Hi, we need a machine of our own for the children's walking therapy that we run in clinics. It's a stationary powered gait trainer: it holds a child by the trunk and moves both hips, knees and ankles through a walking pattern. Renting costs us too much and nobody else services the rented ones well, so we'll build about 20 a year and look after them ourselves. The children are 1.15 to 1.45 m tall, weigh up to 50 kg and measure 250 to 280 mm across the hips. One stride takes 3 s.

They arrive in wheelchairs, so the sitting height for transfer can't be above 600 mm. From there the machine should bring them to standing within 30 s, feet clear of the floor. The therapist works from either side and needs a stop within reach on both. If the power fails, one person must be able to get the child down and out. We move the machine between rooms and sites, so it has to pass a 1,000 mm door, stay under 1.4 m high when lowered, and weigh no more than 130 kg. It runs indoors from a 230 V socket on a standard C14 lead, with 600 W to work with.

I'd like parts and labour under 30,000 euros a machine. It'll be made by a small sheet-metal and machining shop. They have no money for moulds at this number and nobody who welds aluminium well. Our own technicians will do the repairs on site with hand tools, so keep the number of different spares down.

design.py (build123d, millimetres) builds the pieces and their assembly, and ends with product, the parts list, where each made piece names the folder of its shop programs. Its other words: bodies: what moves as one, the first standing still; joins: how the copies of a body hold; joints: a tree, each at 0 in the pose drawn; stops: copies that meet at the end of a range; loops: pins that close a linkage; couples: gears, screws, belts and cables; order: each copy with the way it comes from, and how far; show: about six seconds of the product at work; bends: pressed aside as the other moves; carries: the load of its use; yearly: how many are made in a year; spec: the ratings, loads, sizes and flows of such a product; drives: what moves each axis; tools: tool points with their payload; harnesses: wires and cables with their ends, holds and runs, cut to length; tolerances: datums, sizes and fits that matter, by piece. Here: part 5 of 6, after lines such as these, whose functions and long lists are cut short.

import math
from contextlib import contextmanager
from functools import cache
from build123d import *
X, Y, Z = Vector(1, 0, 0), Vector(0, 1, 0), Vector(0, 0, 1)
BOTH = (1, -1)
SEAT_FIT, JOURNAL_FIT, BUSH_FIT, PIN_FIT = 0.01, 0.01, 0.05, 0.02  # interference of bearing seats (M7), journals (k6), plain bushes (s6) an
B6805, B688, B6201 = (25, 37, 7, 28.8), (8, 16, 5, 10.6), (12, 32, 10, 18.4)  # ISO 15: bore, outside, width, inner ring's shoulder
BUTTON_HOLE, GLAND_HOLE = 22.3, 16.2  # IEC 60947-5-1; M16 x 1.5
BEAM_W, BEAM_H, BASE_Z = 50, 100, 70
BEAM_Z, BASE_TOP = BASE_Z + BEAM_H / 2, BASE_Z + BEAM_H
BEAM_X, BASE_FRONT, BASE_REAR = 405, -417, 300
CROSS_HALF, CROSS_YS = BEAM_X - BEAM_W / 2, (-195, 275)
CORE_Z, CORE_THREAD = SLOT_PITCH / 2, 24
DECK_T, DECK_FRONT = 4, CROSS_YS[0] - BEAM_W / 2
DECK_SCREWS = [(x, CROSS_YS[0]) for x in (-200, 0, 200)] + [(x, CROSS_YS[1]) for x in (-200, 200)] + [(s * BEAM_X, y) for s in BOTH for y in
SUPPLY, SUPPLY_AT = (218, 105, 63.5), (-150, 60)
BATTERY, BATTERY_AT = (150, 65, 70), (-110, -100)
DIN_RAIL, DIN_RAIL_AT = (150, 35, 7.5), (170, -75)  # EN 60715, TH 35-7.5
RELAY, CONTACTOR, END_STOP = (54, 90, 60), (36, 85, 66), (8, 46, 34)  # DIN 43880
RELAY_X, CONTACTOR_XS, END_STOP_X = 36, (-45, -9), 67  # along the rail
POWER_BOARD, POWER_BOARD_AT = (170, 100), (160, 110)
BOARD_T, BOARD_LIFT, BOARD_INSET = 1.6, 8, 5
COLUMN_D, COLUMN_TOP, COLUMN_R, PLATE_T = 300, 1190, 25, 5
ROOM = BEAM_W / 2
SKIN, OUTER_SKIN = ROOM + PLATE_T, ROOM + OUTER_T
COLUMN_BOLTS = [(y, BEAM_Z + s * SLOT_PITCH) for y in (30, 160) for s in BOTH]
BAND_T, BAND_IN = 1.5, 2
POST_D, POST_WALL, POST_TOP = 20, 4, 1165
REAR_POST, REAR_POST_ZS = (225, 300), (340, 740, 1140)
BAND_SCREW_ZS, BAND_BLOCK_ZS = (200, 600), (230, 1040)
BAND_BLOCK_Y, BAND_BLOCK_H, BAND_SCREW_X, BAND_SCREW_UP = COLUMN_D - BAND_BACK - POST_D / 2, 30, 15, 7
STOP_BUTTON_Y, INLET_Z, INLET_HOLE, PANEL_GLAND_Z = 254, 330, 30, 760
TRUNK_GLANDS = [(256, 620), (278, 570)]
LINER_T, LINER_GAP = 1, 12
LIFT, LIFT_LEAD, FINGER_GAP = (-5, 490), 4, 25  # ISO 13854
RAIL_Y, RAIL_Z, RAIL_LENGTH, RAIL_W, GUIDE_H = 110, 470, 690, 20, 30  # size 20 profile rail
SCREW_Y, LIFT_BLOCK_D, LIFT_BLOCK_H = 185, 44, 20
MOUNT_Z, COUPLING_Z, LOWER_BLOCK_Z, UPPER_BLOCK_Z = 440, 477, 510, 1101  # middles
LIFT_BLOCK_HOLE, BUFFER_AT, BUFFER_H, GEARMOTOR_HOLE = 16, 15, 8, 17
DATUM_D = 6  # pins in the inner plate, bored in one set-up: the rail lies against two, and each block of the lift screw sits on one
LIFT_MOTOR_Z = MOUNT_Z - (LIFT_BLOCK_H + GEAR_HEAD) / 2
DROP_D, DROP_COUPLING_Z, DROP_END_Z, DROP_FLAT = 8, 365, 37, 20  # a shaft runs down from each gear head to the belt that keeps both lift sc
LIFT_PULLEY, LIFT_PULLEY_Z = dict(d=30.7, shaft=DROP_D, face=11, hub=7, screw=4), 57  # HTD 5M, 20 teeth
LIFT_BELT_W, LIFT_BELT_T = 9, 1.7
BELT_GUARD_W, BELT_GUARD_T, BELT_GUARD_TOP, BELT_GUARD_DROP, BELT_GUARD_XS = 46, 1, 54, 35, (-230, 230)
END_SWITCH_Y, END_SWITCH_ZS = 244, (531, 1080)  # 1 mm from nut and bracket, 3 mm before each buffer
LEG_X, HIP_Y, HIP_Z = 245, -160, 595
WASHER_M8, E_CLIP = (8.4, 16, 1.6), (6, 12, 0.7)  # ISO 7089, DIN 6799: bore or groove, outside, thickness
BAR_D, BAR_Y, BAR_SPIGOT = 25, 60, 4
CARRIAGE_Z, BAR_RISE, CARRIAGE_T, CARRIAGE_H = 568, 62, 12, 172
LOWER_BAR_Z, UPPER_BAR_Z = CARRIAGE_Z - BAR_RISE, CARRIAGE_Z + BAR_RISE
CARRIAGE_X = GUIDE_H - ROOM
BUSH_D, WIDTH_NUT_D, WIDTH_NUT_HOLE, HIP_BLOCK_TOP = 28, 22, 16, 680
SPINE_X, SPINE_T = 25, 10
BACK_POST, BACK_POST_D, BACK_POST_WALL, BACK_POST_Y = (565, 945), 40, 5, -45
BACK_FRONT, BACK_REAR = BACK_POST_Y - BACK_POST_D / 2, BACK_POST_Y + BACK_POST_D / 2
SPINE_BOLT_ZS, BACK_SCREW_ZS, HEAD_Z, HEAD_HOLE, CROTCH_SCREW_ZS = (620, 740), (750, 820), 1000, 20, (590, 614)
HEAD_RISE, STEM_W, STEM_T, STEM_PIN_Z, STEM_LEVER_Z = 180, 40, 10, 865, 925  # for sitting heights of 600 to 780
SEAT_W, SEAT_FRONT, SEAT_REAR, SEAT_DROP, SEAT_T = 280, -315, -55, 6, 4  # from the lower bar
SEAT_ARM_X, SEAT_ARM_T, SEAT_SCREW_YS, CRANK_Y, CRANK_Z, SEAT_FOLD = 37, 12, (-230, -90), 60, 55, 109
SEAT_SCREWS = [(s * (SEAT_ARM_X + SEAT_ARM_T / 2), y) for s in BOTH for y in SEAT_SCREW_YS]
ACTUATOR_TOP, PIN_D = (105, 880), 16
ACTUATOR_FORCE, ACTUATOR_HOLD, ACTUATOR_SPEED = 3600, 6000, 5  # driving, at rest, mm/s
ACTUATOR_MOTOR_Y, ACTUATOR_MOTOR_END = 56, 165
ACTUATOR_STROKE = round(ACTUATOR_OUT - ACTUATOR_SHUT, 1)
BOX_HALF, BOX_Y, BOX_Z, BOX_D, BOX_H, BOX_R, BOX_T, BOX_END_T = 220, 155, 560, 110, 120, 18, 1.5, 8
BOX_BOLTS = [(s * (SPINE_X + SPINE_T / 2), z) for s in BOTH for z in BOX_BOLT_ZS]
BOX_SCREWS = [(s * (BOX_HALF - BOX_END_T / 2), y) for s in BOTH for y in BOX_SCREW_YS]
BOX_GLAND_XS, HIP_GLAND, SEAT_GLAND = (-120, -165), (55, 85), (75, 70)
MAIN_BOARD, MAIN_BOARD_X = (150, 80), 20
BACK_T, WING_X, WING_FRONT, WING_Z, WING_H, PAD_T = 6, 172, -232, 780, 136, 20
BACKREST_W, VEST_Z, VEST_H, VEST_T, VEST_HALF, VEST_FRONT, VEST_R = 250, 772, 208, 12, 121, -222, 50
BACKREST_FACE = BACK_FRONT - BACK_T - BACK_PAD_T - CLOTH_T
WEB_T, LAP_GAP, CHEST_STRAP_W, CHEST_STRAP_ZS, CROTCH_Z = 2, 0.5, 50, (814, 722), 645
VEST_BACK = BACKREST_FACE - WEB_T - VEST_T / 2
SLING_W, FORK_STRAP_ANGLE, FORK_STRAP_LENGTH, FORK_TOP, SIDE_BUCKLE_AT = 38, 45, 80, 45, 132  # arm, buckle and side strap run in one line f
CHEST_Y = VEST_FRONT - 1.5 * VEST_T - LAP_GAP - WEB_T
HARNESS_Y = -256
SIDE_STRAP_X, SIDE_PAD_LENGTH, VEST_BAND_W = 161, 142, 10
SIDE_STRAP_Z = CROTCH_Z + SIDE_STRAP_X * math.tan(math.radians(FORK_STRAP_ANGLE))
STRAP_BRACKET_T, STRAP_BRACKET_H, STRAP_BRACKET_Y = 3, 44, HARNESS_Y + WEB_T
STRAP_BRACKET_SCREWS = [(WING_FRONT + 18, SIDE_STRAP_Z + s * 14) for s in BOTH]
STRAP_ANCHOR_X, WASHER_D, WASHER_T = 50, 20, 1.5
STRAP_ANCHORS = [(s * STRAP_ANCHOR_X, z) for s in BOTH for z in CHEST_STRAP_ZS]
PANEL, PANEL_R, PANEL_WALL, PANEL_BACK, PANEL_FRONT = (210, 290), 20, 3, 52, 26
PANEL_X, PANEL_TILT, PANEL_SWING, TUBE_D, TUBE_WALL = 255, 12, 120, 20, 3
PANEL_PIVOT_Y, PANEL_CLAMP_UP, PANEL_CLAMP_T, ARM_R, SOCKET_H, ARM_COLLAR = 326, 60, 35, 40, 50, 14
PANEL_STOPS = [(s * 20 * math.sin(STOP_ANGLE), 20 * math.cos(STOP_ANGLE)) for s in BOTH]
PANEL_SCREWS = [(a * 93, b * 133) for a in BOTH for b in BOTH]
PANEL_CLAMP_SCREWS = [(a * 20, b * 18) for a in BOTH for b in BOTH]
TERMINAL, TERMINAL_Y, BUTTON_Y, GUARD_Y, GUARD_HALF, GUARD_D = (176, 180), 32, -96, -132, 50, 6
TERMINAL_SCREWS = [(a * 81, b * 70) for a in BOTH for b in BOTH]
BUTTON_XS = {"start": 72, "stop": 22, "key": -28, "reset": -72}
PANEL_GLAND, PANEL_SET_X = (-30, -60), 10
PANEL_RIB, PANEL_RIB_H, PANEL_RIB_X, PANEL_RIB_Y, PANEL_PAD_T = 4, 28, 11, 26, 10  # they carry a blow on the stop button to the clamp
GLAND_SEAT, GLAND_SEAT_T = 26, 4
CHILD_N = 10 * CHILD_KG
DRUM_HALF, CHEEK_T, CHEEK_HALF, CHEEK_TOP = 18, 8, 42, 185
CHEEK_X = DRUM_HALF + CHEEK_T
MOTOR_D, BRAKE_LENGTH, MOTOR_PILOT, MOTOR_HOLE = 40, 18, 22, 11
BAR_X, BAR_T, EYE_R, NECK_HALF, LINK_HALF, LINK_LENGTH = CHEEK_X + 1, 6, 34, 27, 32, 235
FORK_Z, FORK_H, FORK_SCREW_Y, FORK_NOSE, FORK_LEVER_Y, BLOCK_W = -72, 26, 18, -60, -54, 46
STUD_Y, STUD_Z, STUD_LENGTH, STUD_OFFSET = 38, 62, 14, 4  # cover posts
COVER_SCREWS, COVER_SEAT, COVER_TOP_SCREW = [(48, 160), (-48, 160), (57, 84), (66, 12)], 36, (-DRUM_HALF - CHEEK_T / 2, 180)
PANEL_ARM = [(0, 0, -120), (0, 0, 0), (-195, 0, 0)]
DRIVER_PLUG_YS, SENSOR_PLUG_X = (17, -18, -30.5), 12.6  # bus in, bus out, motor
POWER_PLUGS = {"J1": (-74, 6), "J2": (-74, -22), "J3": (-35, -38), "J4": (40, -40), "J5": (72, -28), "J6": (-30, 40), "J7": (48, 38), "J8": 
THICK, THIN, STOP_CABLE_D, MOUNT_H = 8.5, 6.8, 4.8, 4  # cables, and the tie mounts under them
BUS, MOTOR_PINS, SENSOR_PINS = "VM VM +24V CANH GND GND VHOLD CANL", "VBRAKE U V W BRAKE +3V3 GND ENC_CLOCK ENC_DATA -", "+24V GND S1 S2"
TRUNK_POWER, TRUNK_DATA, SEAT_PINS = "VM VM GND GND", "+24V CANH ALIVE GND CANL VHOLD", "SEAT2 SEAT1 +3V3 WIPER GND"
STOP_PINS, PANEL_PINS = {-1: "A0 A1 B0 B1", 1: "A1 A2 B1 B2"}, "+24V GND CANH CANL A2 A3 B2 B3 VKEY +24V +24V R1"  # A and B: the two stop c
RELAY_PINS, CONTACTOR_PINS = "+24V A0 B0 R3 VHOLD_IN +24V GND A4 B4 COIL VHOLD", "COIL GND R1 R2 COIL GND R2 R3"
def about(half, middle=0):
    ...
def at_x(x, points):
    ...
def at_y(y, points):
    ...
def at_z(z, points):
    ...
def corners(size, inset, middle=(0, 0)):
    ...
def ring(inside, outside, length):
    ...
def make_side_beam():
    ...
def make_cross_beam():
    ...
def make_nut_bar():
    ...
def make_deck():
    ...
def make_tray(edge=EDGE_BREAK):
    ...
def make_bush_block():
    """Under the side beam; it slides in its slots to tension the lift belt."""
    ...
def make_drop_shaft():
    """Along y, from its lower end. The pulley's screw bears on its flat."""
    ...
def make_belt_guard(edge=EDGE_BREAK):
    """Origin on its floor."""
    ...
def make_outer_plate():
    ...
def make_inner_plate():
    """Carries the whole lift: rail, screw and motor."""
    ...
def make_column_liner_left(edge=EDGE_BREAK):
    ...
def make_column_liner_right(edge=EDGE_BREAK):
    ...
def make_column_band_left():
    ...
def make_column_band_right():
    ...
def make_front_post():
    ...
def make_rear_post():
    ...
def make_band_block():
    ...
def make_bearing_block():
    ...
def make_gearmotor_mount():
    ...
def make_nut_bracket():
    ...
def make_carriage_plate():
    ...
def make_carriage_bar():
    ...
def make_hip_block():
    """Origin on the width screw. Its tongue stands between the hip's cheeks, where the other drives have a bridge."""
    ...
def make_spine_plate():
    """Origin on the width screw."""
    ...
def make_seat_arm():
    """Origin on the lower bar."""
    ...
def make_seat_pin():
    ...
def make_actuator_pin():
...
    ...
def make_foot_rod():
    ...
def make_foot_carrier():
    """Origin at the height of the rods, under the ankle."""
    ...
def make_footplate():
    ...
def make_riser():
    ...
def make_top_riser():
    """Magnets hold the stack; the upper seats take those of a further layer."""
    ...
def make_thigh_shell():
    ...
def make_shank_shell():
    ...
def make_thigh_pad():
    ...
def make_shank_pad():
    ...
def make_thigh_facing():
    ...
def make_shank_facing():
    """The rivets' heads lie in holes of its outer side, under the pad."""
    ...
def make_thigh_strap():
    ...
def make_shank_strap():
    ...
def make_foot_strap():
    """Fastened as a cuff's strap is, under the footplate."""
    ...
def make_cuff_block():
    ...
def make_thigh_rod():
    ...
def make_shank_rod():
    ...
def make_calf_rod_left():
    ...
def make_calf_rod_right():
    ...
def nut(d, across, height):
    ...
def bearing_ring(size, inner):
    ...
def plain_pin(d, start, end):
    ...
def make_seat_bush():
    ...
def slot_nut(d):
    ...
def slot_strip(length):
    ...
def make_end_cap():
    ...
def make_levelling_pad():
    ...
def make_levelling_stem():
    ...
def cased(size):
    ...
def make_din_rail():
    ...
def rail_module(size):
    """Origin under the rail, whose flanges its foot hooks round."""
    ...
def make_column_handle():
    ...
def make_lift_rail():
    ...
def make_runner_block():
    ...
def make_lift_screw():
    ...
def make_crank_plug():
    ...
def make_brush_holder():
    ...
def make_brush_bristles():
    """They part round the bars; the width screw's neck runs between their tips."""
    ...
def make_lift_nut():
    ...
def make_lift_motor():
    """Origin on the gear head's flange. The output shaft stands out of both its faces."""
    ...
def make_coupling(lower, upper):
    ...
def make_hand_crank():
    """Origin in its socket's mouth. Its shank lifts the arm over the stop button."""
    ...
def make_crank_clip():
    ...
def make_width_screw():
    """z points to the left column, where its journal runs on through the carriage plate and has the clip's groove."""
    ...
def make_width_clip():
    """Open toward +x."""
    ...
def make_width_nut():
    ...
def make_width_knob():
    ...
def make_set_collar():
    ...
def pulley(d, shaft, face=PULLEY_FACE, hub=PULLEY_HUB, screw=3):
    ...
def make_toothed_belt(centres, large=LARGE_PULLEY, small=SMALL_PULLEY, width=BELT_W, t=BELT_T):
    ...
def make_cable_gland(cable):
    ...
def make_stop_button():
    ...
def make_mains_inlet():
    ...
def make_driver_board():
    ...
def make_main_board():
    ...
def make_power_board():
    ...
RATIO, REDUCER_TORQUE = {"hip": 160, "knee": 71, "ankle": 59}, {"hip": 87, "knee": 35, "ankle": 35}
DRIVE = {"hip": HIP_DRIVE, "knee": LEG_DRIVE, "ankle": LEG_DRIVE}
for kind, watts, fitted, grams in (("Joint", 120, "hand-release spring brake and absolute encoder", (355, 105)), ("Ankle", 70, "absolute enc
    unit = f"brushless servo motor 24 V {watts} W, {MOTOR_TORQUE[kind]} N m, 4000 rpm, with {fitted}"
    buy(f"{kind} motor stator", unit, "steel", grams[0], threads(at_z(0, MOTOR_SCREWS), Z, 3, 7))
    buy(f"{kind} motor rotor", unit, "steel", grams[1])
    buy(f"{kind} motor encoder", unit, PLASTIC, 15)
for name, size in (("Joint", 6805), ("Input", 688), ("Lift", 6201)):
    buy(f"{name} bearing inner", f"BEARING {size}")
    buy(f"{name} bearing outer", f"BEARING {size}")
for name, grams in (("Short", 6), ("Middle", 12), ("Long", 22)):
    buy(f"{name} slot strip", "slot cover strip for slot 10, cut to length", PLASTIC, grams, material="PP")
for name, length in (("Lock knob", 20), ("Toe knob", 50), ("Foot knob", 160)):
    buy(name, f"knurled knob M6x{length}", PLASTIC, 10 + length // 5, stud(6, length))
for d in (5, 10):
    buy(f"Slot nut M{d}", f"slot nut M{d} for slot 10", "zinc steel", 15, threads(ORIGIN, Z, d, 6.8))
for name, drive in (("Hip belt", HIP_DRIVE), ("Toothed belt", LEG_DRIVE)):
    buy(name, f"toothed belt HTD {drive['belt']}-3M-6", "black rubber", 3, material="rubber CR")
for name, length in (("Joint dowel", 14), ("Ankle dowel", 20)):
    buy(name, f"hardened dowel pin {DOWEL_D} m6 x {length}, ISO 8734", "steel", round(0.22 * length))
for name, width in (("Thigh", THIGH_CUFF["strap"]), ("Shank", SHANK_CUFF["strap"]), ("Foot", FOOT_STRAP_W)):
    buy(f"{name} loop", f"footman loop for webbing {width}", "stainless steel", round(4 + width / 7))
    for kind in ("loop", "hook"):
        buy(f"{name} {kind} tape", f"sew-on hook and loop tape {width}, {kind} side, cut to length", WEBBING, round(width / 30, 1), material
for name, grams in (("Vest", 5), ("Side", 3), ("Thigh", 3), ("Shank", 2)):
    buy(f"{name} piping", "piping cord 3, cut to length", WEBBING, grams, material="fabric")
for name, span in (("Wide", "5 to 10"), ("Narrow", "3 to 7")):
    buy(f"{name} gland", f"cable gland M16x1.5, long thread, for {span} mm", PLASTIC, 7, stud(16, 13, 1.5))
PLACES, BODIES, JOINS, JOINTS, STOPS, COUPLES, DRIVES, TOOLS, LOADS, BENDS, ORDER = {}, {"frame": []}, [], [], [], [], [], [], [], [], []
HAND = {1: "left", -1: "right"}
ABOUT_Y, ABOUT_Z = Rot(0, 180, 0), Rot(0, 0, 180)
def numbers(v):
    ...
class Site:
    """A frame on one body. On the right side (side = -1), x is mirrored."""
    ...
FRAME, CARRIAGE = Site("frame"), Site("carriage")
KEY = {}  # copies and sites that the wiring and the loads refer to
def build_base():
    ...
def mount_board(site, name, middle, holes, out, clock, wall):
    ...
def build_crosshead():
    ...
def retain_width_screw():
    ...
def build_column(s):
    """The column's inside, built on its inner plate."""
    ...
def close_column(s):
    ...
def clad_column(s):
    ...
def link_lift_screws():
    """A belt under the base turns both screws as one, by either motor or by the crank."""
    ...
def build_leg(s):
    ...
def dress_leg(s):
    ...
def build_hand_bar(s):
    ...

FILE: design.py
def build_seat():
    seat = CARRIAGE.on("seat", (0, BAR_Y, LOWER_BAR_Z))
    top, eye = Vector(0, *ACTUATOR_TOP), Vector(0, BAR_Y + CRANK_Y, LOWER_BAR_Z - CRANK_Z)
    case, rod = Site("seat actuator"), Site("actuator rod")
    with CARRIAGE.group("seat actuator", Y, 80):
        unit = CARRIAGE.step([case.copy("Seat actuator", top, eye - top), rod.copy("Actuator rod", eye, eye - top)], Y)
        CARRIAGE.put("Actuator pin", top, X, axis=X)
        Site("seat").put("Seat pin", eye, X, axis=X)
    for s in BOTH:
        CARRIAGE.screws("Button", 8, 25, [top + X * (s * (SPINE_X + SPINE_T))], X * s)
        Site("seat").screws("Button", 8, 25, [eye + X * (s * (SEAT_ARM_X + SEAT_ARM_T))], X * s)
    board = seat.put("Seat board", (0, 0, -SEAT_DROP), Z, 15)
    seat.screws("Countersunk", 5, 16, at_z(SEAT_T - SEAT_DROP, SEAT_SCREWS), Z)
    KEY["seat"] = seat.put("Seat pad", (0, (SEAT_FRONT + SEAT_REAR) / 2, SEAT_T - SEAT_DROP), -Y, 280, (board, "glue"))
    seat.put("Seat cover", (0, (SEAT_FRONT + SEAT_REAR) / 2, -SEAT_DROP), Z, 30, (board, "glue"))
    LOADS.append({"on": board, "newtons": 2 * CHILD_N, "way": list(-Z), "at": seat.p(0, HIP_Y - BAR_Y, SEAT_T - SEAT_DROP)})  # a child who drops onto it
    CARRIAGE.joint("seat", "hinge", "seat", (0, BAR_Y, LOWER_BAR_Z), X)
    CARRIAGE.joint("actuator swing", "hinge", case.body, top, X)
    case.joint("seat drive", "slide", rod.body, eye, eye - top, (-ACTUATOR_STROKE, 0))
    DRIVES.append({"joint": "seat drive", "by": unit, "rated": ACTUATOR_FORCE, "peak": ACTUATOR_FORCE, "speed": ACTUATOR_SPEED, "brake": True})
    return [{"between": [rod.body, "seat"], "at": list(eye), "axis": list(X)}]


def build_box():
    box = KEY["box"] = CARRIAGE.on(at=(0, BOX_Y, BOX_Z))
    with box.group("controller box", Y, 150):
        box.put("Box pan", (0, 0, 0), Z)
        KEY["box glands"] = [box.gland((x, BOX_D / 2, 0), -Z, BOX_T, d) for x, d in zip(BOX_GLAND_XS, (THICK, THIN))]
        KEY["seat gland"] = box.gland(at_y(0, [SEAT_GLAND])[0], -Y, BOX_T)
        middle = (MAIN_BOARD_X, BOX_D / 2)
        mount_board(box, "Main board", Vector(*middle, BOX_T), at_z(BOX_T, corners(MAIN_BOARD, BOARD_INSET, middle)), Z, X, BOX_T)
        for s in BOTH:
            box.put("Box end", (s * (BOX_HALF - BOX_END_T / 2), 0, 0), X * s)
        box.screws("Button", 4, 10, at_z(0, BOX_SCREWS), -Z)
        KEY["hip glands"] = {s: box.gland((s * BOX_HALF, *HIP_GLAND), X * s, BOX_END_T, THICK) for s in BOTH}
    box.screws("Button", 5, 12, at_y(BOX_T, BOX_BOLTS), Y)


def anchor(points, y, length, behind=None):
    """Webbing whose face lies at y is clamped under wide washers."""
    CARRIAGE.several("Strap washer", at_y(y, points), -Y, axis=-Y)
    CARRIAGE.screws("Button", 5, length, at_y(y - WASHER_T, points), -Y)
    if behind:
        CARRIAGE.several("Lock nut M5", at_y(behind, points), Y, axis=Y)


def build_headrest(post):
    head, holes = CARRIAGE.on("headrest"), [(0, z) for z in about(HEAD_HOLE, HEAD_Z)]
    pin = CARRIAGE.put("Stem pin", (0, BACK_FRONT, STEM_PIN_Z), Y, 45, (post, "press"), axis=Y)
    with head.group("headrest", path=head.path((0, STEM_T + 2, 0), (0, 0, 300))):
        head.put("Headrest", (0, BACK_FRONT, HEAD_Z), -Y)
        head.several("Headrest spacer", at_y(BACK_FRONT, holes), Y, axis=Y)
        stem = head.put("Headrest stem", (0, BACK_REAR, 0), Y)
        head.screws("Cap", 6, 60, at_y(BACK_REAR + STEM_T, holes), Y)
    CARRIAGE.put("Washer M8", (0, BACK_REAR + STEM_T, STEM_LEVER_Z), Y, 10, axis=Y)
    lever = CARRIAGE.put("Stem lever", (0, BACK_REAR + STEM_T + WASHER_M8[2], STEM_LEVER_Z), Y, 55, axis=Y, clock=-Z)
    CARRIAGE.joint("headrest height", "slide", head.body, (0, BACK_REAR, STEM_LEVER_Z), Z, (0, HEAD_RISE), holds_by=[stem, post])
    STOPS.extend({"joint": "headrest height", "at": at, "between": [stem, other]} for at, other in ((0, lever), (HEAD_RISE, pin)))


def build_trunk_support():
    post = CARRIAGE.put("Back post", (0, BACK_POST_Y, 0), Z, 220)
    for s in BOTH:
        CARRIAGE.screws("Button", 5, 16, [(s * (SPINE_X + SPINE_T), BACK_POST_Y, z) for z in SPINE_BOLT_ZS], X * s)
    CARRIAGE.put("Post cap", (0, BACK_POST_Y, BACK_POST[1]), Z, joined=(post, "press"))
    face = BACK_FRONT - BACK_T
    plate = KEY["back"] = CARRIAGE.put("Back plate", (0, BACK_FRONT, WING_Z), -Y)
    CARRIAGE.screws("Countersunk", 5, 12, [(0, face, z) for z in BACK_SCREW_ZS], -Y)
    build_headrest(post)
    rest = CARRIAGE.put("Backrest", (0, face, VEST_Z), -Y, joined=(plate, "glue"), axis=-Y)
    CARRIAGE.put("Backrest cover", (0, face, VEST_Z), -Y, joined=(rest, "glue"), axis=-Y)
    for s in BOTH:
        at = (s * WING_X, WING_FRONT + 6 + SIDE_PAD_LENGTH / 2, WING_Z)
        with CARRIAGE.group(f"{HAND[s]} side pad", X * -s, 15):
            pad = CARRIAGE.put("Side pad", at, X * -s, joined=(plate, "glue"), axis=X * -s)
            cover = CARRIAGE.put("Side cover", at, X * -s, joined=(pad, "glue"), axis=X * -s)
            CARRIAGE.put("Side piping", at, X * -s, joined=(cover, "sew"), axis=X * -s)
    CARRIAGE.several("Strap spacer", at_y(face, STRAP_ANCHORS), -Y, axis=-Y)
    straps = [CARRIAGE.wrapped("Chest strap", (0, VEST_BACK, z), (CARRIAGE.put("Chest buckle", (0, CHEST_Y, z), -Y, axis=-Y), "tie")) for z in CHEST_STRAP_ZS]
    anchor(STRAP_ANCHORS, BACKREST_FACE - WEB_T, 35, BACK_FRONT)
    vest = CARRIAGE.on(at=(0, VEST_BACK, VEST_Z)).padded("Vest", "Vest", VEST_H, in_place="tied")
    JOINS.extend([strap, vest, "tie"] for strap in straps)
    CARRIAGE.wrapped("Vest band", (0, VEST_BACK, sum(CHEST_STRAP_ZS) / 2), (vest, "sew"))


def build_sling():
    """It carries the pelvis once the seat has folded away."""
    sling = CARRIAGE.wrapped("Crotch strap", (0, 0, CROTCH_Z))
    anchor([(0, z) for z in CROTCH_SCREW_ZS], BACK_FRONT - WEB_T, 10)
    KEY["saddle"] = CARRIAGE.wrapped("Saddle pad", (0, 0, CROTCH_Z), (sling, "glue"))
    for s in BOTH:
        side, way = Site("carriage", side=s), X.rotate(Axis.Y, -FORK_STRAP_ANGLE)
        bracket = side.put("Strap bracket", (0, 0, SIDE_STRAP_Z), -Y, flip=ABOUT_Y)
        side.screws("Button", 5, 8, at_x(WING_X + BACK_T + STRAP_BRACKET_T, STRAP_BRACKET_SCREWS), X)
        at, placing = way * SIDE_BUCKLE_AT + (0, HARNESS_Y, CROTCH_Z), dict(axis=-Y, clock=way)
        buckle = side.put("Side buckle", at, -Y, **placing)
        JOINS.append([side.wrapped("Buckle tab", at, (sling, "sew"), **placing), buckle, "tie"])
        side.wrapped("Strap doubler", at, (side.wrapped("Side strap", at, (buckle, "tie"), **placing), "sew"), **placing)
        anchor([(s * SIDE_STRAP_X, SIDE_STRAP_Z)], HARNESS_Y - WEB_T, 16, STRAP_BRACKET_Y + STRAP_BRACKET_T)
        pull = CHILD_N / 2 / way.Z  # the front half of the child's weight, doubled for a bounce, on two straps
        LOADS.append({"on": bracket, "newtons": round(pull), "way": numbers(side.d(-way)), "at": side.p(SIDE_STRAP_X, STRAP_BRACKET_Y, SIDE_STRAP_Z)})


def build_panel():
    socket_site = FRAME.on(at=(BEAM_X, PANEL_PIVOT_Y, BAND_BLOCK_ZS[1]))
    socket = socket_site.put("Panel socket", (0, 0, 0), Y)
    socket_site.screws("Cap", 5, 65, [(x, 22, BAND_SCREW_UP) for x in about(BAND_SCREW_X)], Y)
    studs = socket_site.screws("Set", 6, 25, at_z(SOCKET_H / 2 + 14, PANEL_STOPS), Z)
    swing, bottom = socket_site.on("panel"), -SOCKET_H / 2 - ARM_COLLAR
    height, pointer = BAND_BLOCK_ZS[1] + bottom - PANEL_ARM[0][2], Y.rotate(Axis.Z, PANEL_SWING / 2)
    swing.put("Arm collar", (0, 0, SOCKET_H / 2), Z, axis=Z, clock=pointer)
    arm = swing.put("Panel arm", (0, 0, bottom - PANEL_ARM[0][2]), Z, 90)
    finger = swing.screws("Set", 6, 16, [pointer * (TUBE_D / 2 + 16) + Z * ((SOCKET_H + ARM_COLLAR) / 2)], pointer)[0]
    swing.put("Arm collar", (0, 0, bottom), -Z, axis=Z, clock=Y)
    swing.screws("Set", 6, 6, [(0, TUBE_D / 2 + 6, bottom + ARM_COLLAR / 2)], Y)
    STOPS.extend({"joint": "panel swing", "at": at, "between": [finger, pin]} for at, pin in zip((PANEL_SWING, 0), studs))
    lever = socket_site.put("Panel lever", (0, TUBE_D / 2 + 16, -BAND_SCREW_UP), Y, axis=Y, clock=-Z)
    rear = -PANEL_BACK - PANEL_CLAMP_T / 2
    panel = KEY["panel"] = Site("panel", Pos(PANEL_X, PANEL_PIVOT_Y, height) * ABOUT_Z * Rot(90 - PANEL_TILT, 0, 0) * Pos(0, -PANEL_CLAMP_UP, -rear))
    with panel.group("panel back", X, 90):
        panel.put("Panel back", (0, 0, 0), Z, axis=Z, clock=Y)
        panel.put("Panel clamp", (0, PANEL_CLAMP_UP, rear), -Z)
        holes = [(x, y + PANEL_CLAMP_UP) for x, y in PANEL_CLAMP_SCREWS]
        panel.several("Washer M5", at_z(PANEL_PAD_T - PANEL_BACK, holes), Z, axis=Z)
        panel.screws("Button", 5, 20, at_z(PANEL_PAD_T + 1 - PANEL_BACK, holes), Z)
        KEY["pendant gland"] = panel.gland((*PANEL_GLAND, -PANEL_BACK), -Z, GLAND_SEAT_T)
    for x, length in ((-PANEL_SET_X, 8), (PANEL_SET_X, 12)):
        panel.screws("Set", 6, length, [(x, PANEL_CLAMP_UP, rear - TUBE_D / 2 - 8)], -Z)
    for (x, y, z), out in ((PANEL_ARM[0], -Z), (PANEL_ARM[-1], -X)):
        swing.put("Tube plug", (x, y, z + bottom - PANEL_ARM[0][2]), out, 15, (arm, "press"), axis=out)
    socket_site.joint("panel swing", "hinge", "panel", (0, 0, 0), -Z, (0, PANEL_SWING), holds_by=[lever, arm])

def close_panel():
    panel = KEY["panel"]
    with panel.group("panel front", Z, 60):
        front = panel.put("Panel front", (0, 0, 0), Z, axis=Z, clock=Y)
        panel.put("Terminal", (0, TERMINAL_Y, PANEL_FRONT), Z)
        panel.screws("Button", 4, 8, [(x, y + TERMINAL_Y, PANEL_FRONT - PANEL_WALL) for x, y in TERMINAL_SCREWS], -Z)
        for job, x in BUTTON_XS.items():
            KEY["panel", job] = panel.button({"stop": "Stop button", "key": "Key switch"}.get(job, "Push button"), (x, BUTTON_Y, PANEL_FRONT), Z, PANEL_WALL)
        panel.put("Button guard", (0, GUARD_Y, PANEL_FRONT), Z, joined=(front, "glue"))
    panel.screws("Tapping", 3.5, 45, at_z(-COVER_SEAT, PANEL_SCREWS), -Z)


# Wiring
# 230 V, 3 A: inlet with switch and fuses > power supply; the earth goes to studs on the right column's band and inner plate, and on the tray.
# VIN, 24 V 20 A: power supply, or the back-up battery through its 20 A fuse > power board.
# +24V: VIN > 2 A fuse > key switch > safety relay, its contact for the contactor coils, terminal, main board, and each driver's logic and sensors. With the key off, nothing runs.
# VM, 24 V: VIN > two contactors in series > 15 A fuse > trunk power cable > main board > 4 A fuse > seat actuator, and 10 A fuse > hip > knee > ankle driver of each leg;
#   5 A fuse > each lift driver.
# VHOLD, 24 V 1 A: VIN > 2 A fuse > safety relay > trunk data cable > leg cables > brake coils. A motor that is driven backward can't feed it.
# The three stop buttons and the watchdog relay lie in series in circuits A and B. If one opens, the safety relay drops the contactors and VHOLD, and the spring brakes close.
#   It comes on again only by circuit R: the reset button and both contactors' mirror contacts. The main board holds the watchdog relay in, by ALIVE, only while it pulses.
# Each motor, with its brake and encoder, plugs into J3 of its own driver (8 A peak); angle sensor or end switches into J4, whose two inputs take 24 V open collectors. Commands go by CAN.
# The seat actuator and its potentiometer plug into J5 of the main board: no gait until the seat reads folded, and no setting down until it reads out.
# A resistor on the main board takes what sinking legs feed back.

HARNESSES = []
CUT = {  # free lengths between ends and holds
    "Seat actuator": [205, 90], "Left lift feed": [265, 155, 60], "Left lift motor": [75],
    "Left end switches": [75, 140, 140, 130, 140, 60, 145, 145, 52, 140], "Left stop": [260, 185, 155, 195, 135, 135, 135, 100],
    "Trunk power": [255, 215, 315, 780, 180], "Trunk data": [285, 215, 275, 840, 230], "Panel cable": [275, 225, 445, 590, 32, 160, 150, 110, 125],
    "Start button": [80, 75], "Right lift feed": [215, 210, 200, 160, 60], "Right lift motor": [75],
    "Right end switches": [75, 140, 140, 130, 140, 60, 145, 145, 52, 115], "Right stop": [195, 210, 210, 185, 155, 195, 135, 135, 135, 100],
    "Mains": [160, 205, 110, 90, 130, 175], "Supply": [160], "Battery": [260], "Relay control": [125],
    "Contactor power": [135, 140], "Contactor link": [85], "Contactor coils": [120, 115],
    "Left hip motor": [33], "Left hip sensor": [55, 65, 50], "Left knee motor": [41], "Left knee sensor": [55, 60, 55], "Left ankle motor": [41],
    "Left ankle sensor": [55, 55, 55], "Left hip band": [110, 262, 184], "Left knee band": [110, 205, 186], "Left hip feed": [200, 210, 155],
    "Right hip motor": [33], "Right hip sensor": [55, 70, 70], "Right knee motor": [41], "Right knee sensor": [55, 60, 70], "Right ankle motor": [41],
    "Right ankle sensor": [55, 60, 70], "Right hip band": [110, 262, 180], "Right knee band": [110, 205, 177], "Right hip feed": [240, 210, 155],
}
DUCT_Y, DUCT_SLOTS, DUCT_Z = REAR_POST[0] + POST_D / 2, range(198, 243, 11), BASE_TOP - 11
COLOURS = {"VM": "red", "+24V": "orange", "GND": "black", "CANH": "white", "CANL": "blue", "U": "yellow", "V": "green", "W": "blue", "BRAKE": "brown", "+3V3": "pink",
           "VBRAKE": "red", "ENC_CLOCK": "white", "ENC_DATA": "grey", "S1": "white", "S2": "grey", "SEAT1": "brown", "SEAT2": "blue", "WIPER": "white",
           "VHOLD": "violet", "VHOLD_IN": "red", "ALIVE": "green", "VKEY": "red", "COIL": "blue", "R1": "green", "R2": "white", "R3": "green",
           **{f"{loop}{k}": pair[k % 2] for loop, pair in (("A", ("brown", "yellow")), ("B", ("grey", "pink"))) for k in range(4)}}


class Harness:
    def __init__(self, name, after):
        self.ends, self.holds, self.runs, self.wires, self.cables = {}, {}, [], [], []
        self.lengths = iter(CUT.get(name, ()))
        HARNESSES.append({"name": name, "after": after, "ends": self.ends, "holds": self.holds, "runs": self.runs, "wires": self.wires, "cables": self.cables})

    def plug(self, key, board, ref, **more):
        self.ends[key] = {"board": board, "ref": ref, **more}
        return key

    def end(self, key, on, by, site, at, out, row=None, **more):
        self.ends[key] = {"on": on, "by": by, "at": site.p(*at), "out": numbers(site.d(out)), **({"row": numbers(site.d(row))} if row else {}), **more}
        return key

    def hold(self, site, at, along, **how):
        key = f"h{len(self.holds) + 1}"
        self.holds[key] = {**how, "at": site.p(*at), "along": numbers(site.d(along))}
        return key

    def tie(self, site, at, out, along, d, down=0, reach=8):
        """A tie on an adhesive mount, which is stuck on now."""
        mount = site.put("Tie mount", at[1], out * reach + Z * down, reach + down, (at[0], "glue"), axis=out, clock=along)
        return self.hold(site, Vector(at[1]) + out * (MOUNT_H + d / 2), along, tie=mount)

    def gland(self, gland):
        copy, site, at, out = gland
        return self.hold(site, Vector(at) + out * 14, out, by=copy)

    def run(self, *way, **more):
        via = [item for k, stop in enumerate(way, 1) for item in ([stop, next(self.lengths, 0)] if isinstance(stop, str) and k < len(way) else [stop])]
        self.runs.append({"via": via, **more})

    def cable(self, kind, d, start, end, nets, amps):
        cores = [[net, str(k), str(k), COLOURS[net], current(net, amps, nets)] for k, net in enumerate(nets.split(), 1)]
        self.cables.append({"kind": kind, "d": d, "from": start, "to": end, "cores": cores})
        return cores


def current(net, amps, nets):
    """What one core carries when the whole cable feeds so many amps."""
    return round(amps / nets.split().count(net), 1) if net in ("VM", "GND", "SEAT1", "SEAT2") else {"+24V": 0.4, "VKEY": 1.2, "VHOLD": 1}.get(net, 0.05)


def wire_motor(harness, site, board, motor, at, out, way, brake):
    harness.run(harness.end("motor", motor, "lead", site, at, out), *(site.p(*p) for p in way), harness.plug("driver", board, "J3"), cover="braid")
    for k, net in enumerate(MOTOR_PINS.split()[:-1], 1):
        size, amps = ("AWG20", 5.6 if brake else 4.4) if net in "UVW" else ("AWG26", 0.25) if net in ("VBRAKE", "BRAKE") else ("AWG28", 0.03)
        if brake or size != "AWG26":
            harness.wires.append([net, f"driver.{k}", f"motor.{len(harness.wires) + 1}", f"{size} {COLOURS[net]} silicone", amps])


def wire_drive(joint, s):
    made, name = KEY[joint, s], f"{HAND[s].title()} {joint}"
    link, x, top = made["link"], CHEEK_X + STUD_LENGTH - 2.5, DRIVE[joint]["motor"] + MOTOR_D / 2
    wire_motor(Harness(f"{name} motor", made["board"]), link, made["board"], made["motor"], (4, 0, top), Z, [(2, 3, 98)], joint != "ankle")
    lead = Harness(f"{name} sensor", f"@{HAND[s]} {joint} sensor")
    way = [(DRUM_HALF, 1, top + 5), *([(12, 8, 97)] if s > 0 else [(6, 12, 89), (-9, 12, 99)])]
    lead.run(lead.end("sensor", made["sensor"], "lead", link, (x, 0, 8), Z), link.p(x, -13, 27), lead.hold(link, (x + 1, -28, 47), Z, tie=made["plate"], after=made["sensor"]),
             link.p(x if joint == "hip" else x + 5, -19, top - 7), lead.hold(link, (BAR_X + BAR_T / 2, 0, top + 1.3), X, by="tape", on=made["motor"], after=made["sensor"]),
             *(link.p(*p) for p in way), lead.plug("driver", made["board"], "J4"), cover="twisted")
    lead.wires += [[net, f"driver.{k}", f"sensor.{k}", f"AWG28 {COLOURS[net]} silicone", 0.03] for k, net in enumerate(SENSOR_PINS.split(), 1)]


def wire_band(upper, lower, s, amps):
    """The flat band from one driver over its joint's drum. Behind the fork block it is slit into wires, whose loop lets the link be lengthened."""
    above, below = KEY[upper, s], KEY[lower, s]
    link, fork, after = above["link"], above["fork"], below["link"]
    band, x = Harness(f"{HAND[s].title()} {upper} band", f"@{HAND[s]} {lower} drive"), 7
    pin = DRIVE[upper]["tie"]
    first = band.hold(link, (x, pin[0] + 3.6, pin[1] - 1.8), (0, -1, -2), tie=above["pin"], row=list(X))
    second = band.hold(fork, (x, -9.5, FORK_Z + 8), -Z, tie=above["block"], row=list(X))
    loop = [link.p(x, -54, -8), fork.p(x, -50, 26), fork.p(x, -32, -30)] if upper == "knee" else [link.p(x, -70, 24), link.p(x, -100, 0), fork.p(x, -76, -16), fork.p(x, -30, -34)]
    band.run(band.plug("above", above["board"], "J2"), link.p(1, 0, 112), link.p(3, -15, 96), link.p(5, -19, pin[1] + 39), link.p(x, -22.5, pin[1] + 19), first, *loop, second, cover="bonded")
    band.run(second, after.p(8, -9, 165), after.p(11, -17, 135), after.p(0, -15, 120), after.p(-11, -8, 134), after.p(-4, 4, 151), band.plug("below", below["board"], "J1"))
    band.wires += [[net, f"above.{k}", f"below.{k}", "AWG18 black silicone", current(net, amps, BUS)] for k, net in enumerate(BUS.split(), 1)]


def wire_leg(s):
    for joint in RATIO:
        wire_drive(joint, s)
    wire_band("hip", "knee", s, 5)
    wire_band("knee", "ankle", s, 3)
    hip, box = Site(f"{HAND[s]} hip", side=s).on(at=(LEG_X, 0, 0)), KEY["box"]
    feed = Harness(f"{HAND[s].title()} hip feed", None)
    feed.run(feed.plug("main", "Main board-1", "J3" if s > 0 else "J4", fitted_in_place=True), box.p(MAIN_BOARD_X + s * 90, 76, 80), feed.gland(KEY["hip glands"][s]), hip.p(48, 150, 675),
             feed.tie(hip, (KEY["hip blocks"][s], (0, BAR_Y - 10, HIP_BLOCK_TOP)), Z, Y, THICK), hip.p(0, 5, 672), hip.p(0, -7, 630), feed.plug("hip", KEY["hip", s]["board"], "J1"))
    for core in feed.cable("8x0.75 robot cable, twisted pairs", THICK, "main", "hip", BUS, 7)[:2]:
        core[0] = f"VLEG_{HAND[s][0].upper()}>VM"
    HARNESSES[-1]["after"] = BODIES[hip.body][-1]


def riser(name, s, ref, slot, d, along_beam=0):
    """A cable from the power board to the foot of a column. Returns the harness and its way so far."""
    harness, column = Harness(name, None), KEY["column", s]
    x, y = POWER_BOARD_AT[0] + POWER_PLUGS[ref][0], POWER_BOARD_AT[1] + POWER_PLUGS[ref][1]
    way = [harness.plug("base", "Power board-1", ref, fitted_in_place=True), [x + 30 * s, y + 20, 140]]
    way += [harness.tie(FRAME, ("Cross beam-2", (k, CROSS_YS[1] - ROOM, along_beam)), -Y, X, d, 60) for k in (-20, -220) if along_beam]
    return harness, [*way, column.p(-75, DUCT_SLOTS[slot] - 8 * s, 108), harness.tie(column, (KEY["beam", s], (-ROOM, DUCT_SLOTS[slot], DUCT_Z)), -X, Z, d, reach=30)]


def wire_column(s):
    column, hand, driver = KEY["column", s], HAND[s].title(), KEY["lift driver", s]
    on_post = lambda harness, x, z, d: harness.tie(column, (KEY["rear post", s], (x, DUCT_Y, z)), Y, Z, d)
    on_plate = lambda harness, y, z, d: harness.tie(column, (KEY["inner plate", s], (-ROOM, y, z)), X, Z, d)
    bus, way = riser(f"{hand} lift feed", s, "J5" if s > 0 else "J6", 0, THICK, (BEAM_Z + CORE_Z) * (s < 0))
    bus.ends["strip"] = {"by": "strip", "at": column.p(12, 112, 262), "along": numbers(column.d((0, -1, 1)))}
    bus.run(*way, column.p(-12, 170, 222), "strip", column.p(16, 98, 288), bus.plug("driver", driver, "J1"))
    for core in bus.cable("8x0.75 robot cable, twisted pairs", THICK, "base", "strip", BUS, 4.5):
        bus.wires.append([core[0], f"strip.{core[2]}", f"driver.{core[2]}", f"0.75 mm2 {core[3]} flex", core[4]])
        core[0] = f"VLIFT_{hand[0]}>VM" if core[0] == "VM" else core[0]
    wire_motor(Harness(f"{hand} lift motor", None), column, driver, KEY["lift motor", s][0], (8, 60, LIFT_MOTOR_Z - 19.4), -Z, [(16, 68, 356)], False)
    ends = Harness(f"{hand} end switches", None)
    lower, upper = (ends.end(key, copy, "lead", column, (0, END_SWITCH_Y, z), Y) for key, copy, z in zip(("lower", "upper"), KEY["end switches", s], END_SWITCH_ZS))
    ties = [on_post(ends, 15, z, 3) for z in (1020, 885, 750, 625, 490, 350)]
    ends.run(upper, column.p(6, 256, END_SWITCH_ZS[1] - 15), *ties[:5], cover="sleeve")
    ends.run(lower, column.p(5, 257, END_SWITCH_ZS[0] - 12), ties[4], cover="sleeve")
    behind_shaft = ends.tie(column, (KEY["inner plate", s], (-ROOM, SCREW_Y - 14, 288)), X, -Y, 3)
    ends.run(*ties[4:], column.p(2, 240, 294), behind_shaft, on_plate(ends, 135, 310, 3), column.p(0, 122, 365), column.p(8, 95 - s * SENSOR_PLUG_X, 372), ends.plug("driver", driver, "J4"), cover="sleeve")
    for key, signal in ((lower, "S1"), (upper, "S2")):
        ends.wires += [[net, f"driver.{SENSOR_PINS.split().index(net) + 1}", f"{key}.{k}", f"AWG26 {COLOURS[net]}", 0.02] for k, net in enumerate(("+24V", "GND", signal), 1)]
    stop, way = riser(f"{hand} stop", s, "J9" if s > 0 else "J10", 1, STOP_CABLE_D, DUCT_Z * (s < 0))
    stop.run(*way, column.p(-18, 238, 285), *(on_post(stop, -17, z, STOP_CABLE_D) for z in (330, 480, 670, 800, 930, 1060)),
             stop.end("button", KEY["stop", s], "screw", column, (0, STOP_BUTTON_Y, COLUMN_TOP - BAND_IN - 32), -Z, X, pitch=4))
    stop.cable("4x0.25 cable", STOP_CABLE_D, "base", "button", STOP_PINS[s], 0)
    if s < 0:
        wire_supply(column)
        return
    box = KEY["box"]
    for k, (name, kind, d, nets, amps, sag) in enumerate((("Trunk power", "4x1.3 robot cable", THICK, TRUNK_POWER, 14, (110, 335)), ("Trunk data", "6x0.34 screened robot cable", THIN, TRUNK_DATA, 1, (50, 285)))):
        trunk, way = riser(name, s, f"J{7 + k}", 3 + k, d)
        y, z = TRUNK_GLANDS[k]
        trunk.run(*way, column.p(-20, y - 14, 260), on_plate(trunk, y + 2, 360, d), column.p(19, y, z - 50), trunk.gland(KEY["trunk glands"][k]), [260, y - 10, z - 90], [sag[0], y - 40, sag[1]],
                  [BOX_GLAND_XS[k] + 25, y - 60, 430], trunk.gland(KEY["box glands"][k]), box.p(BOX_GLAND_XS[k] / 2 - 20, 55 - 20 * k, 76 + 8 * k), trunk.plug("main", "Main board-1", f"J{1 + k}", fitted_in_place=True))
        for core in trunk.cable(kind, d, "base", "main", nets, amps):
            core[0] += core[0].replace("CAN", ">BASE_") * ("CAN" in core[0])
    wire_panel(column, on_post)


def wire_panel(column, on_post):
    """Stop button, key and reset button are wired straight to the power board."""
    panel, back = KEY["panel"], PANEL_FRONT - 24
    button = lambda harness, job, depth=28, pitch=6: harness.end(job, KEY["panel", job], "screw", panel, (BUTTON_XS[job], BUTTON_Y, PANEL_FRONT - depth), -Z, X, pitch=pitch)
    line, way = riser("Panel cable", 1, "J11", 2, THIN)
    line.ends["strip"] = {"by": "strip", "at": panel.p(*PANEL_GLAND, 18 - PANEL_BACK), "along": numbers(panel.d(Z)), "body": "panel"}
    line.run(*way, column.p(-10, 240, 280), on_post(line, -4, 370, THIN), column.p(-10, 246, END_SWITCH_ZS[0]), column.p(-7, 244, 620), column.p(-2, 245, 715), line.gland(KEY["panel gland"]),
             [380, 400, 745], [290, 350, 740], [275, 250, 880], line.gland(KEY["pendant gland"]), "strip")
    HARNESSES[-1]["after"] = BODIES["frame"][-1]
    close_panel()
    line.run("strip", panel.p(-55, -30, -12), panel.p(-55, 15, -35), line.end("terminal", "Terminal-1", "JST XH 4", panel, (-30, 10, back), -Z, X), cover="twisted")
    line.run("strip", panel.p(-15, -62, -12), panel.p(25, -62, -16), panel.p(26, -84, -32), button(line, "stop", 32, 4))
    line.run("strip", panel.p(-33, -69, -16), panel.p(-34, -85, -26), button(line, "key"))
    line.run("strip", panel.p(-44, -63, -16), panel.p(-64, -84, -26), button(line, "reset"))
    pins = [f"{end}.{k + 1}" for end, count in (("terminal", 4), ("stop", 4), ("key", 2), ("reset", 2)) for k in range(count)]
    for (net, core, _, colour, amps), pin in zip(line.cable("12x0.14 screened cable", THIN, "base", "strip", PANEL_PINS, 0.4), pins):
        line.wires.append([net, f"strip.{core}", pin, f"0.14 mm2 {colour}", amps])
    start = Harness("Start button", "Button guard-1")
    start.run(start.end("terminal", "Terminal-1", "JST XH 2", panel, (50, 30, back), -Z, X), panel.p(50, 10, -16), start.hold(panel, (50, -35, back - 2), -Y, by="tape", on="Terminal-1"),
              panel.p(58, -76, 4), button(start, "start"))
    start.wires += [[f"START{pin}", f"terminal.{pin}", f"start.{pin}", f"AWG24 {colour}", 0.02] for pin, colour in ((1, "orange"), (2, "violet"))]


def wire_seat():
    lead = Harness("Seat actuator", "@controller box")
    case = Site("seat actuator", PLACES["Seat actuator"][0])
    lead.run(lead.end("actuator", "Seat actuator-1", "lead", case, (0, ACTUATOR_MOTOR_Y + 14, ACTUATOR_MOTOR_END), Z), [30, 32, 685], [65, 50, 675], [SEAT_GLAND[0], 100, 642],
             lead.gland(KEY["seat gland"]), lead.plug("main", "Main board-1", "J5", fitted_in_place=True))
    lead.cable("5x0.5 cable", THIN, "actuator", "main", SEAT_PINS, 3)


def wire_supply(column):
    mains, (x, y), z = Harness("Mains", None), SUPPLY_AT, BASE_Z + 30
    fork = mains.tie(FRAME, (KEY["tray"], (-285, 140, BASE_Z)), Z, -Y, 6)
    foot = mains.tie(column, (KEY["beam", -1], (-ROOM, DUCT_SLOTS[4], DUCT_Z)), -X, Z, 6, reach=30)
    mains.run(mains.end("inlet", "Mains inlet-1", "lead", column, (0, 270, INLET_Z - 24), -Z), column.p(-12, 252, 235), foot, [-355, 225, 90], [-300, 190, 82], fork, cover="sleeve")
    mains.run(fork, [-292, 85, z - 5], mains.end("supply", "Power supply-1", "screw", FRAME, (x - SUPPLY[0] / 2, y, z), -X, Y, pitch=8), cover="sleeve")
    for name, start, over, way in (("tray", fork, [-272, 122, 84], -Y), ("plate", foot, column.p(-26, 252, 235), -Z), ("band", foot, column.p(12, 266, 250), X)):
        stud, site, at, out = KEY["earth"][name]
        mains.run(start, over, mains.end(name, stud, "ring M4", site, at, way, out))
    earth = ["inlet.3", "band.1", "plate.1", "tray.1", "supply.3"]
    mains.wires += [["L", "inlet.1", "supply.1", "1.0 mm2 brown 600 V", 3], ["N", "inlet.2", "supply.2", "1.0 mm2 blue 600 V", 3]]
    mains.wires += [["PE", a, b, "1.0 mm2 green-yellow"] for a, b in zip(earth, earth[1:])]
    relay = (DIN_RAIL_AT[0] + RELAY_X, DIN_RAIL_AT[1] + RELAY[1] / 2, z)
    for name, unit, by, at, out, over, ref, nets, size, amps in (
            ("Supply", "Power supply-1", "screw", (x + SUPPLY[0] / 2, y + 30, z + 15), X, [55, 110, 140], "J1", "GND VIN", "AWG12", 20),
            ("Battery", "Battery-1", "lead", (BATTERY_AT[0] + BATTERY[0] / 2, BATTERY_AT[1], z + 15), X, [65, 30, 130], "J2", "GND VBAT", "AWG12", 20),
            ("Relay control", "Safety relay-1", "ferrule", relay, Y, [202, 40, 125], "J4", RELAY_PINS, "AWG22", 1)):
        link = Harness(name, None)
        link.run(link.end("unit", unit, by, FRAME, at, out, out.cross(Z), pitch=5), over, link.plug("board", "Power board-1", ref), cover="ties")
        link.wires += [[net, f"unit.{k}", f"board.{k}", f"{size} {COLOURS.get(net, 'red')} silicone", amps] for k, net in enumerate(nets.split(), 1)]
    wire_contactors()


def wire_contactors():
    def terminal(harness, k, side, x, z):
        return harness.end(f"k{k}", f"Contactor-{k}", "ferrule", KEY["din"], (CONTACTOR_XS[k - 1] + x, side * CONTACTOR[1] / 2, z), Y * side, X, pitch=5)

    power, link, coils = (Harness(f"Contactor {name}", None) for name in ("power", "link", "coils"))
    for k in (1, 2):
        power.run(power.plug("board", "Power board-1", "J3"), [100 + 16 * k, 40, 140], terminal(power, k, 1, -11, 38))
        coils.run(coils.plug("board", "Power board-1", "J12"), [128 + 18 * k, 45, 108], terminal(coils, k, 1, 6, 16))
    link.run(terminal(link, 1, -1, -11, 38), KEY["din"].p(sum(CONTACTOR_XS) / 2 - 11, -80, 38), terminal(link, 2, -1, -11, 38))
    power.wires += [[net, f"board.{k}", f"k{k}.1", "AWG12 red silicone", 20] for k, net in ((1, "VIN"), (2, "VSAFE"))]
    link.wires.append(["VLINK", "k1.1", "k2.1", "AWG12 red silicone", 20])
    coils.wires += [[net, f"board.{k + 1}", f"k{k // 4 + 1}.{k % 4 + 1}", f"AWG22 {COLOURS[net]} silicone", 0.15] for k, net in enumerate(CONTACTOR_PINS.split())]


# The whole machine, in the order of assembly

FRAME.joint("lift", "slide", "carriage", (0, RAIL_Y, CARRIAGE_Z), Z, LIFT)
build_base()
with FRAME.group("portal", Z, 140):
    build_crosshead()
    for s in BOTH:
        with FRAME.group(f"{HAND[s]} column", X * s, 70):
            build_column(s)
        KEY["column", s].on("carriage").screws("Button", 10, 25, [(CARRIAGE_X + CARRIAGE_T, BAR_Y, z) for z in (LOWER_BAR_Z, UPPER_BAR_Z)], X)
    retain_width_screw()
for s in BOTH:
    KEY["column", s].screws("Button", 8, 14, at_x(-SKIN, COLUMN_BOLTS), -X, 60)
    close_column(s)
link_lift_screws()
DRIVES.append({"joint": "lift", "by": KEY["lift motor", 1], "rated": 2000, "peak": 3000, "speed": 20, "brake": True})
LOOPS = build_seat()
build_box()
wire_seat()
build_panel()
for s in BOTH:
    wire_column(s)
for harness in HARNESSES:
    harness["after"] = harness["after"] or BODIES["frame"][-1]
for _, site, at, out in KEY["earth"].values():
    site.put("Earth nut", at + out * 1.6, out, 10, axis=out)
for s in BOTH:
    clad_column(s)
FRAME.put("Deck", (0, 0, BASE_TOP), -Y, 540)
FRAME.screws("Countersunk", 5, 12, at_z(BASE_TOP + DECK_T, DECK_SCREWS), Z)
for s in BOTH:
    build_leg(s)
    wire_leg(s)
KEY["box"].put("Box lid", (0, 0, 0), Z, 110)
KEY["box"].screws("Button", 4, 10, at_z(BOX_H, BOX_SCREWS), Z)
for s in BOTH:
    dress_leg(s)
    build_hand_bar(s)
build_trunk_support()
build_sling()


def copies(name, piece):
    return [place * piece for place in PLACES[name]]


if __name__ == "__main__":
    assembly = Compound(children=[
        *copies("Cross beam", make_cross_beam()),  # Cross beam
        *copies("Side beam", make_side_beam()),  # Side beam
        *copies("Nut bar", make_nut_bar()),  # Nut bar
        *copies("Tray", make_tray()),  # Tray
        *copies("Power board", make_power_board()),  # Power board
        *copies("Carriage bar", make_carriage_bar()),  # Carriage bar
        *copies("Spine plate", make_spine_plate()),  # Spine plate
        *copies("Seat arm", make_seat_arm()),  # Seat arm
        *copies("Hip block", make_hip_block()),  # Hip block
        *copies("Inner plate", make_inner_plate()),  # Inner plate
        *copies("Front post", make_front_post()),  # Front post
        *copies("Rear post", make_rear_post()),  # Rear post
        *copies("Band block", make_band_block()),  # Band block
        *copies("Nut bracket", make_nut_bracket()),  # Nut bracket
        *copies("Bearing block", make_bearing_block()),  # Bearing block
        *copies("Gearmotor mount", make_gearmotor_mount()),  # Gearmotor mount
        *copies("Drop shaft", make_drop_shaft()),  # Drop shaft
        *copies("Bush block", make_bush_block()),  # Bush block
        *copies("Belt guard", make_belt_guard()),  # Belt guard
        *copies("Carriage plate", make_carriage_plate()),  # Carriage plate
        *copies("Driver board", make_driver_board()),  # Driver board
        *copies("Column liner left", make_column_liner_left()),  # Column liner left
        *copies("Column liner right", make_column_liner_right()),  # Column liner right
        *copies("Column band left", make_column_band_left()),  # Column band left
        *copies("Column band right", make_column_band_right()),  # Column band right
        *copies("Actuator pin", make_actuator_pin()),  # Actuator pin
        *copies("Seat pin", make_seat_pin()),  # Seat pin
        *copies("Seat board", make_seat_board()),  # Seat board
        *copies("Seat pad", make_seat_pad()),  # Seat pad
        *copies("Seat cover", make_seat_cover()),  # Seat cover
        *copies("Box pan", make_box_pan()),  # Box pan
        *copies("Main board", make_main_board()),  # Main board
        *copies("Box end", make_box_end()),  # Box end
        *copies("Panel socket", make_panel_socket()),  # Panel socket
        *copies("Panel arm", make_panel_arm()),  # Panel arm
        *copies("Panel back", make_panel_back()),  # Panel back
        *copies("Panel clamp", make_panel_clamp()),  # Panel clamp
        *copies("Panel front", make_panel_front()),  # Panel front
        *copies("Button guard", make_button_guard()),  # Button guard
        *copies("Outer plate", make_outer_plate()),  # Outer plate
        *copies("Deck", make_deck()),  # Deck
        *copies("Inner cheek", make_inner_cheek()),  # Inner cheek
        *copies("Board block", make_board_block()),  # Board block
        *copies("Outer cheek", make_outer_cheek()),  # Outer cheek
        *copies("Hip inner cheek", make_hip_inner_cheek()),  # Hip inner cheek
        *copies("Hip outer cheek", make_hip_outer_cheek()),  # Hip outer cheek
        *copies("Joint shaft", make_joint_shaft()),  # Joint shaft
        *copies("Idle hub", make_idle_hub()),  # Idle hub
        *copies("Link bar", make_link_bar()),  # Link bar
        *copies("Fork block", make_fork_block()),  # Fork block
        *copies("Cover post", make_cover_post()),  # Cover post
        *copies("Sensor plate", make_sensor_plate()),  # Sensor plate
        *copies("Bridge", make_bridge()),  # Bridge
        *copies("Stop rod", make_stop_rod()),  # Stop rod
        *copies("Slide shim", make_slide_shim()),  # Slide shim
        *copies("Slide guide", make_slide_guide()),  # Slide guide
        *copies("Clamp shoe", make_clamp_shoe()),  # Clamp shoe
        *copies("Thigh cover rear left", make_thigh_cover_rear_left()),  # Thigh cover rear left
        *copies("Ankle plate", make_ankle_plate()),  # Ankle plate
        *copies("Foot spacer", make_foot_spacer()),  # Foot spacer
        *copies("Shank cover rear left", make_shank_cover_rear_left()),  # Shank cover rear left
        *copies("Foot rod", make_foot_rod()),  # Foot rod
        *copies("Foot carrier", make_foot_carrier()),  # Foot carrier
        *copies("Footplate", make_footplate()),  # Footplate
        *copies("Riser", make_riser()),  # Riser
        *copies("Top riser", make_top_riser()),  # Top riser
        *copies("Thigh cover rear right", make_thigh_cover_rear_right()),  # Thigh cover rear right
        *copies("Shank cover rear right", make_shank_cover_rear_right()),  # Shank cover rear right
        *copies("Box lid", make_box_lid()),  # Box lid
        *copies("Hip cover outer", make_hip_cover_outer()),  # Hip cover outer
        *copies("Hip cover inner", make_hip_cover_inner()),  # Hip cover inner
        *copies("Hip pad", make_hip_pad()),  # Hip pad
        *copies("Hip pad cover", make_hip_pad_cover()),  # Hip pad cover
        *copies("Thigh cover front left", make_thigh_cover_front_left()),  # Thigh cover front left
        *copies("Clamp block", make_clamp_block()),  # Clamp block
        *copies("Shank cover front left", make_shank_cover_front_left()),  # Shank cover front left
        *copies("Foot strap", make_foot_strap()),  # Foot strap
        *copies("Thigh rod", make_thigh_rod()),  # Thigh rod
        *copies("Thigh shell", make_thigh_shell()),  # Thigh shell
        *copies("Cuff block", make_cuff_block()),  # Cuff block
        *copies("Thigh pad", make_thigh_pad()),  # Thigh pad
        *copies("Thigh facing", make_thigh_facing()),  # Thigh facing
        *copies("Thigh strap", make_thigh_strap()),  # Thigh strap
        *copies("Calf rod left", make_calf_rod_left()),  # Calf rod left
        *copies("Shank shell", make_shank_shell()),  # Shank shell
        *copies("Shank pad", make_shank_pad()),  # Shank pad
        *copies("Shank facing", make_shank_facing()),  # Shank facing
        *copies("Shank strap", make_shank_strap()),  # Shank strap
        *copies("Shank rod", make_shank_rod()),  # Shank rod
        *copies("Hand bracket", make_hand_bracket()),  # Hand bracket
        *copies("Hand hub", make_hand_hub()),  # Hand hub
        *copies("Hand tube", make_hand_tube()),  # Hand tube
        *copies("Thigh cover front right", make_thigh_cover_front_right()),  # Thigh cover front right
        *copies("Shank cover front right", make_shank_cover_front_right()),  # Shank cover front right
        *copies("Calf rod right", make_calf_rod_right()),  # Calf rod right
        *copies("Back post", make_back_post()),  # Back post
        *copies("Headrest stem", make_headrest_stem()),  # Headrest stem
        *copies("Back plate", make_back_plate()),  # Back plate
        *copies("Backrest", make_backrest()),  # Backrest
        *copies("Backrest cover", make_backrest_cover()),  # Backrest cover
        *copies("Side pad", make_side_pad()),  # Side pad
        *copies("Side cover", make_side_cover()),  # Side cover
        *copies("Side strap", make_side_strap()),  # Side strap
        *copies("Strap doubler", make_strap_doubler()),  # Strap doubler
        *copies("Chest strap", make_chest_strap()),  # Chest strap
        *copies("Vest", make_vest()),  # Vest
        *copies("Vest facing", make_vest_facing()),  # Vest facing
        *copies("Buckle tab", make_buckle_tab()),  # Buckle tab
        *copies("Crotch strap", make_crotch_strap()),  # Crotch strap
        *copies("Saddle pad", make_saddle_pad()),  # Saddle pad
        *copies("Strap bracket", make_strap_bracket()),  # Strap bracket
        *copies("Slot nut M5", slot_nut(5)),  # Slot nut M5
        *copies("Long slot strip", slot_strip(2 * CROSS_HALF - 1)),  # Long slot strip
        *copies("Slot nut M10", slot_nut(10)),  # Slot nut M10
        *copies("Levelling stem", make_levelling_stem()),  # Levelling stem
        *copies("Levelling pad", make_levelling_pad()),  # Levelling pad
        *copies("End cap", make_end_cap()),  # End cap

        *copies("Middle slot strip", slot_strip(-BASE_FRONT - 1)),  # Middle slot strip
        *copies("Short slot strip", slot_strip(DECK_FRONT - BASE_FRONT - 1)),  # Short slot strip
        *copies("Power supply", cased(SUPPLY)),  # Power supply
        *copies("Battery", cased(BATTERY)),  # Battery
        *copies("DIN rail", make_din_rail()),  # DIN rail
        *copies("Nut M4", nut(4, 7, 3.2)),  # Nut M4
        *copies("Contactor", rail_module(CONTACTOR)),  # Contactor
        *copies("Safety relay", rail_module(RELAY)),  # Safety relay
        *copies("Rail end stop", rail_module(END_STOP)),  # Rail end stop
        *copies("Earth nut", nut(4, 7, 3.2)),  # Earth nut
        *copies("Board spacer", nut(3, 5.5, BOARD_LIFT)),  # Board spacer
        *copies("Seat bush", make_seat_bush()),  # Seat bush
        *copies("Width screw", make_width_screw()),  # Width screw
        *copies("Width clip", make_width_clip()),  # Width clip
        *copies("Set collar", make_set_collar()),  # Set collar
        *copies("Hip bush", ring(BAR_D + 0.06, BUSH_D + BUSH_FIT, 2 * DRUM_HALF)),  # Hip bush
        *copies("Width nut", make_width_nut()),  # Width nut
        *copies("Width knob", make_width_knob()),  # Width knob
        *copies("End switch", plain_pin(8, -36, 0)),  # End switch
        *copies("Switch nut", nut(8, 13, 4)),  # Switch nut
        *copies("Lift screw", make_lift_screw()),  # Lift screw
        *copies("Lift nut", make_lift_nut()),  # Lift nut
        *copies("Lift bearing outer", bearing_ring(B6201, inner=False)),  # Lift bearing outer
        *copies("Lift bearing inner", bearing_ring(B6201, inner=True)),  # Lift bearing inner
        *copies("Buffer", plain_pin(10, -BUFFER_H, 0)),  # Buffer
        *copies("Coupling", make_coupling(10, 12)),  # Coupling
        *copies("Drop coupling", make_coupling(DROP_D, 10)),  # Drop coupling
        *copies("Lift pulley", pulley(**LIFT_PULLEY)),  # Lift pulley
        *copies("Lift belt", make_toothed_belt(2 * BEAM_X, LIFT_PULLEY["d"], LIFT_PULLEY["d"], LIFT_BELT_W, LIFT_BELT_T)),  # Lift belt
        *copies("Guard spacer", nut(4, 7, BELT_GUARD_DROP)),  # Guard spacer
        *copies("Hand crank", make_hand_crank()),  # Hand crank
        *copies("Crank clip", make_crank_clip()),  # Crank clip
        *copies("Datum pin", plain_pin(DATUM_D, 0, 10)),  # Datum pin
        *copies("Lift motor", make_lift_motor()),  # Lift motor
        *copies("Lift motor shaft", plain_pin(10, DROP_COUPLING_Z + 2 - LIFT_MOTOR_Z, COUPLING_Z - 2 - LIFT_MOTOR_Z)),  # Lift motor shaft
        *copies("Screw bush", ring(8.04, 10.04, CARRIAGE_T)),  # Screw bush
        *copies("Lift rail", make_lift_rail()),  # Lift rail
        *copies("Runner block", make_runner_block()),  # Runner block
        *copies("Wide gland", make_cable_gland(THICK)),  # Wide gland
        *copies("Gland nut", nut(16, 20, 4)),  # Gland nut
        *copies("Narrow gland", make_cable_gland(THIN)),  # Narrow gland
        *copies("Liner spacer", ring(4.3, 8, LINER_GAP)),  # Liner spacer
        *copies("Brush holder", make_brush_holder()),  # Brush holder
        *copies("Brush bristles", make_brush_bristles()),  # Brush bristles
        *copies("Crank plug", make_crank_plug()),  # Crank plug
        *copies("Stop collar", ring(BUTTON_HOLE, 40, 2)),  # Stop collar
        *copies("Stop button", make_stop_button()),  # Stop button
        *copies("Button nut", nut(22, 26, 3)),  # Button nut
        *copies("Column handle", make_column_handle()),  # Column handle
        *copies("Nut M6", nut(6, 10, 5.2)),  # Nut M6
        *copies("Mains inlet", make_mains_inlet()),  # Mains inlet
        *copies("Nut M3", nut(3, 5.5, 2.4)),  # Nut M3
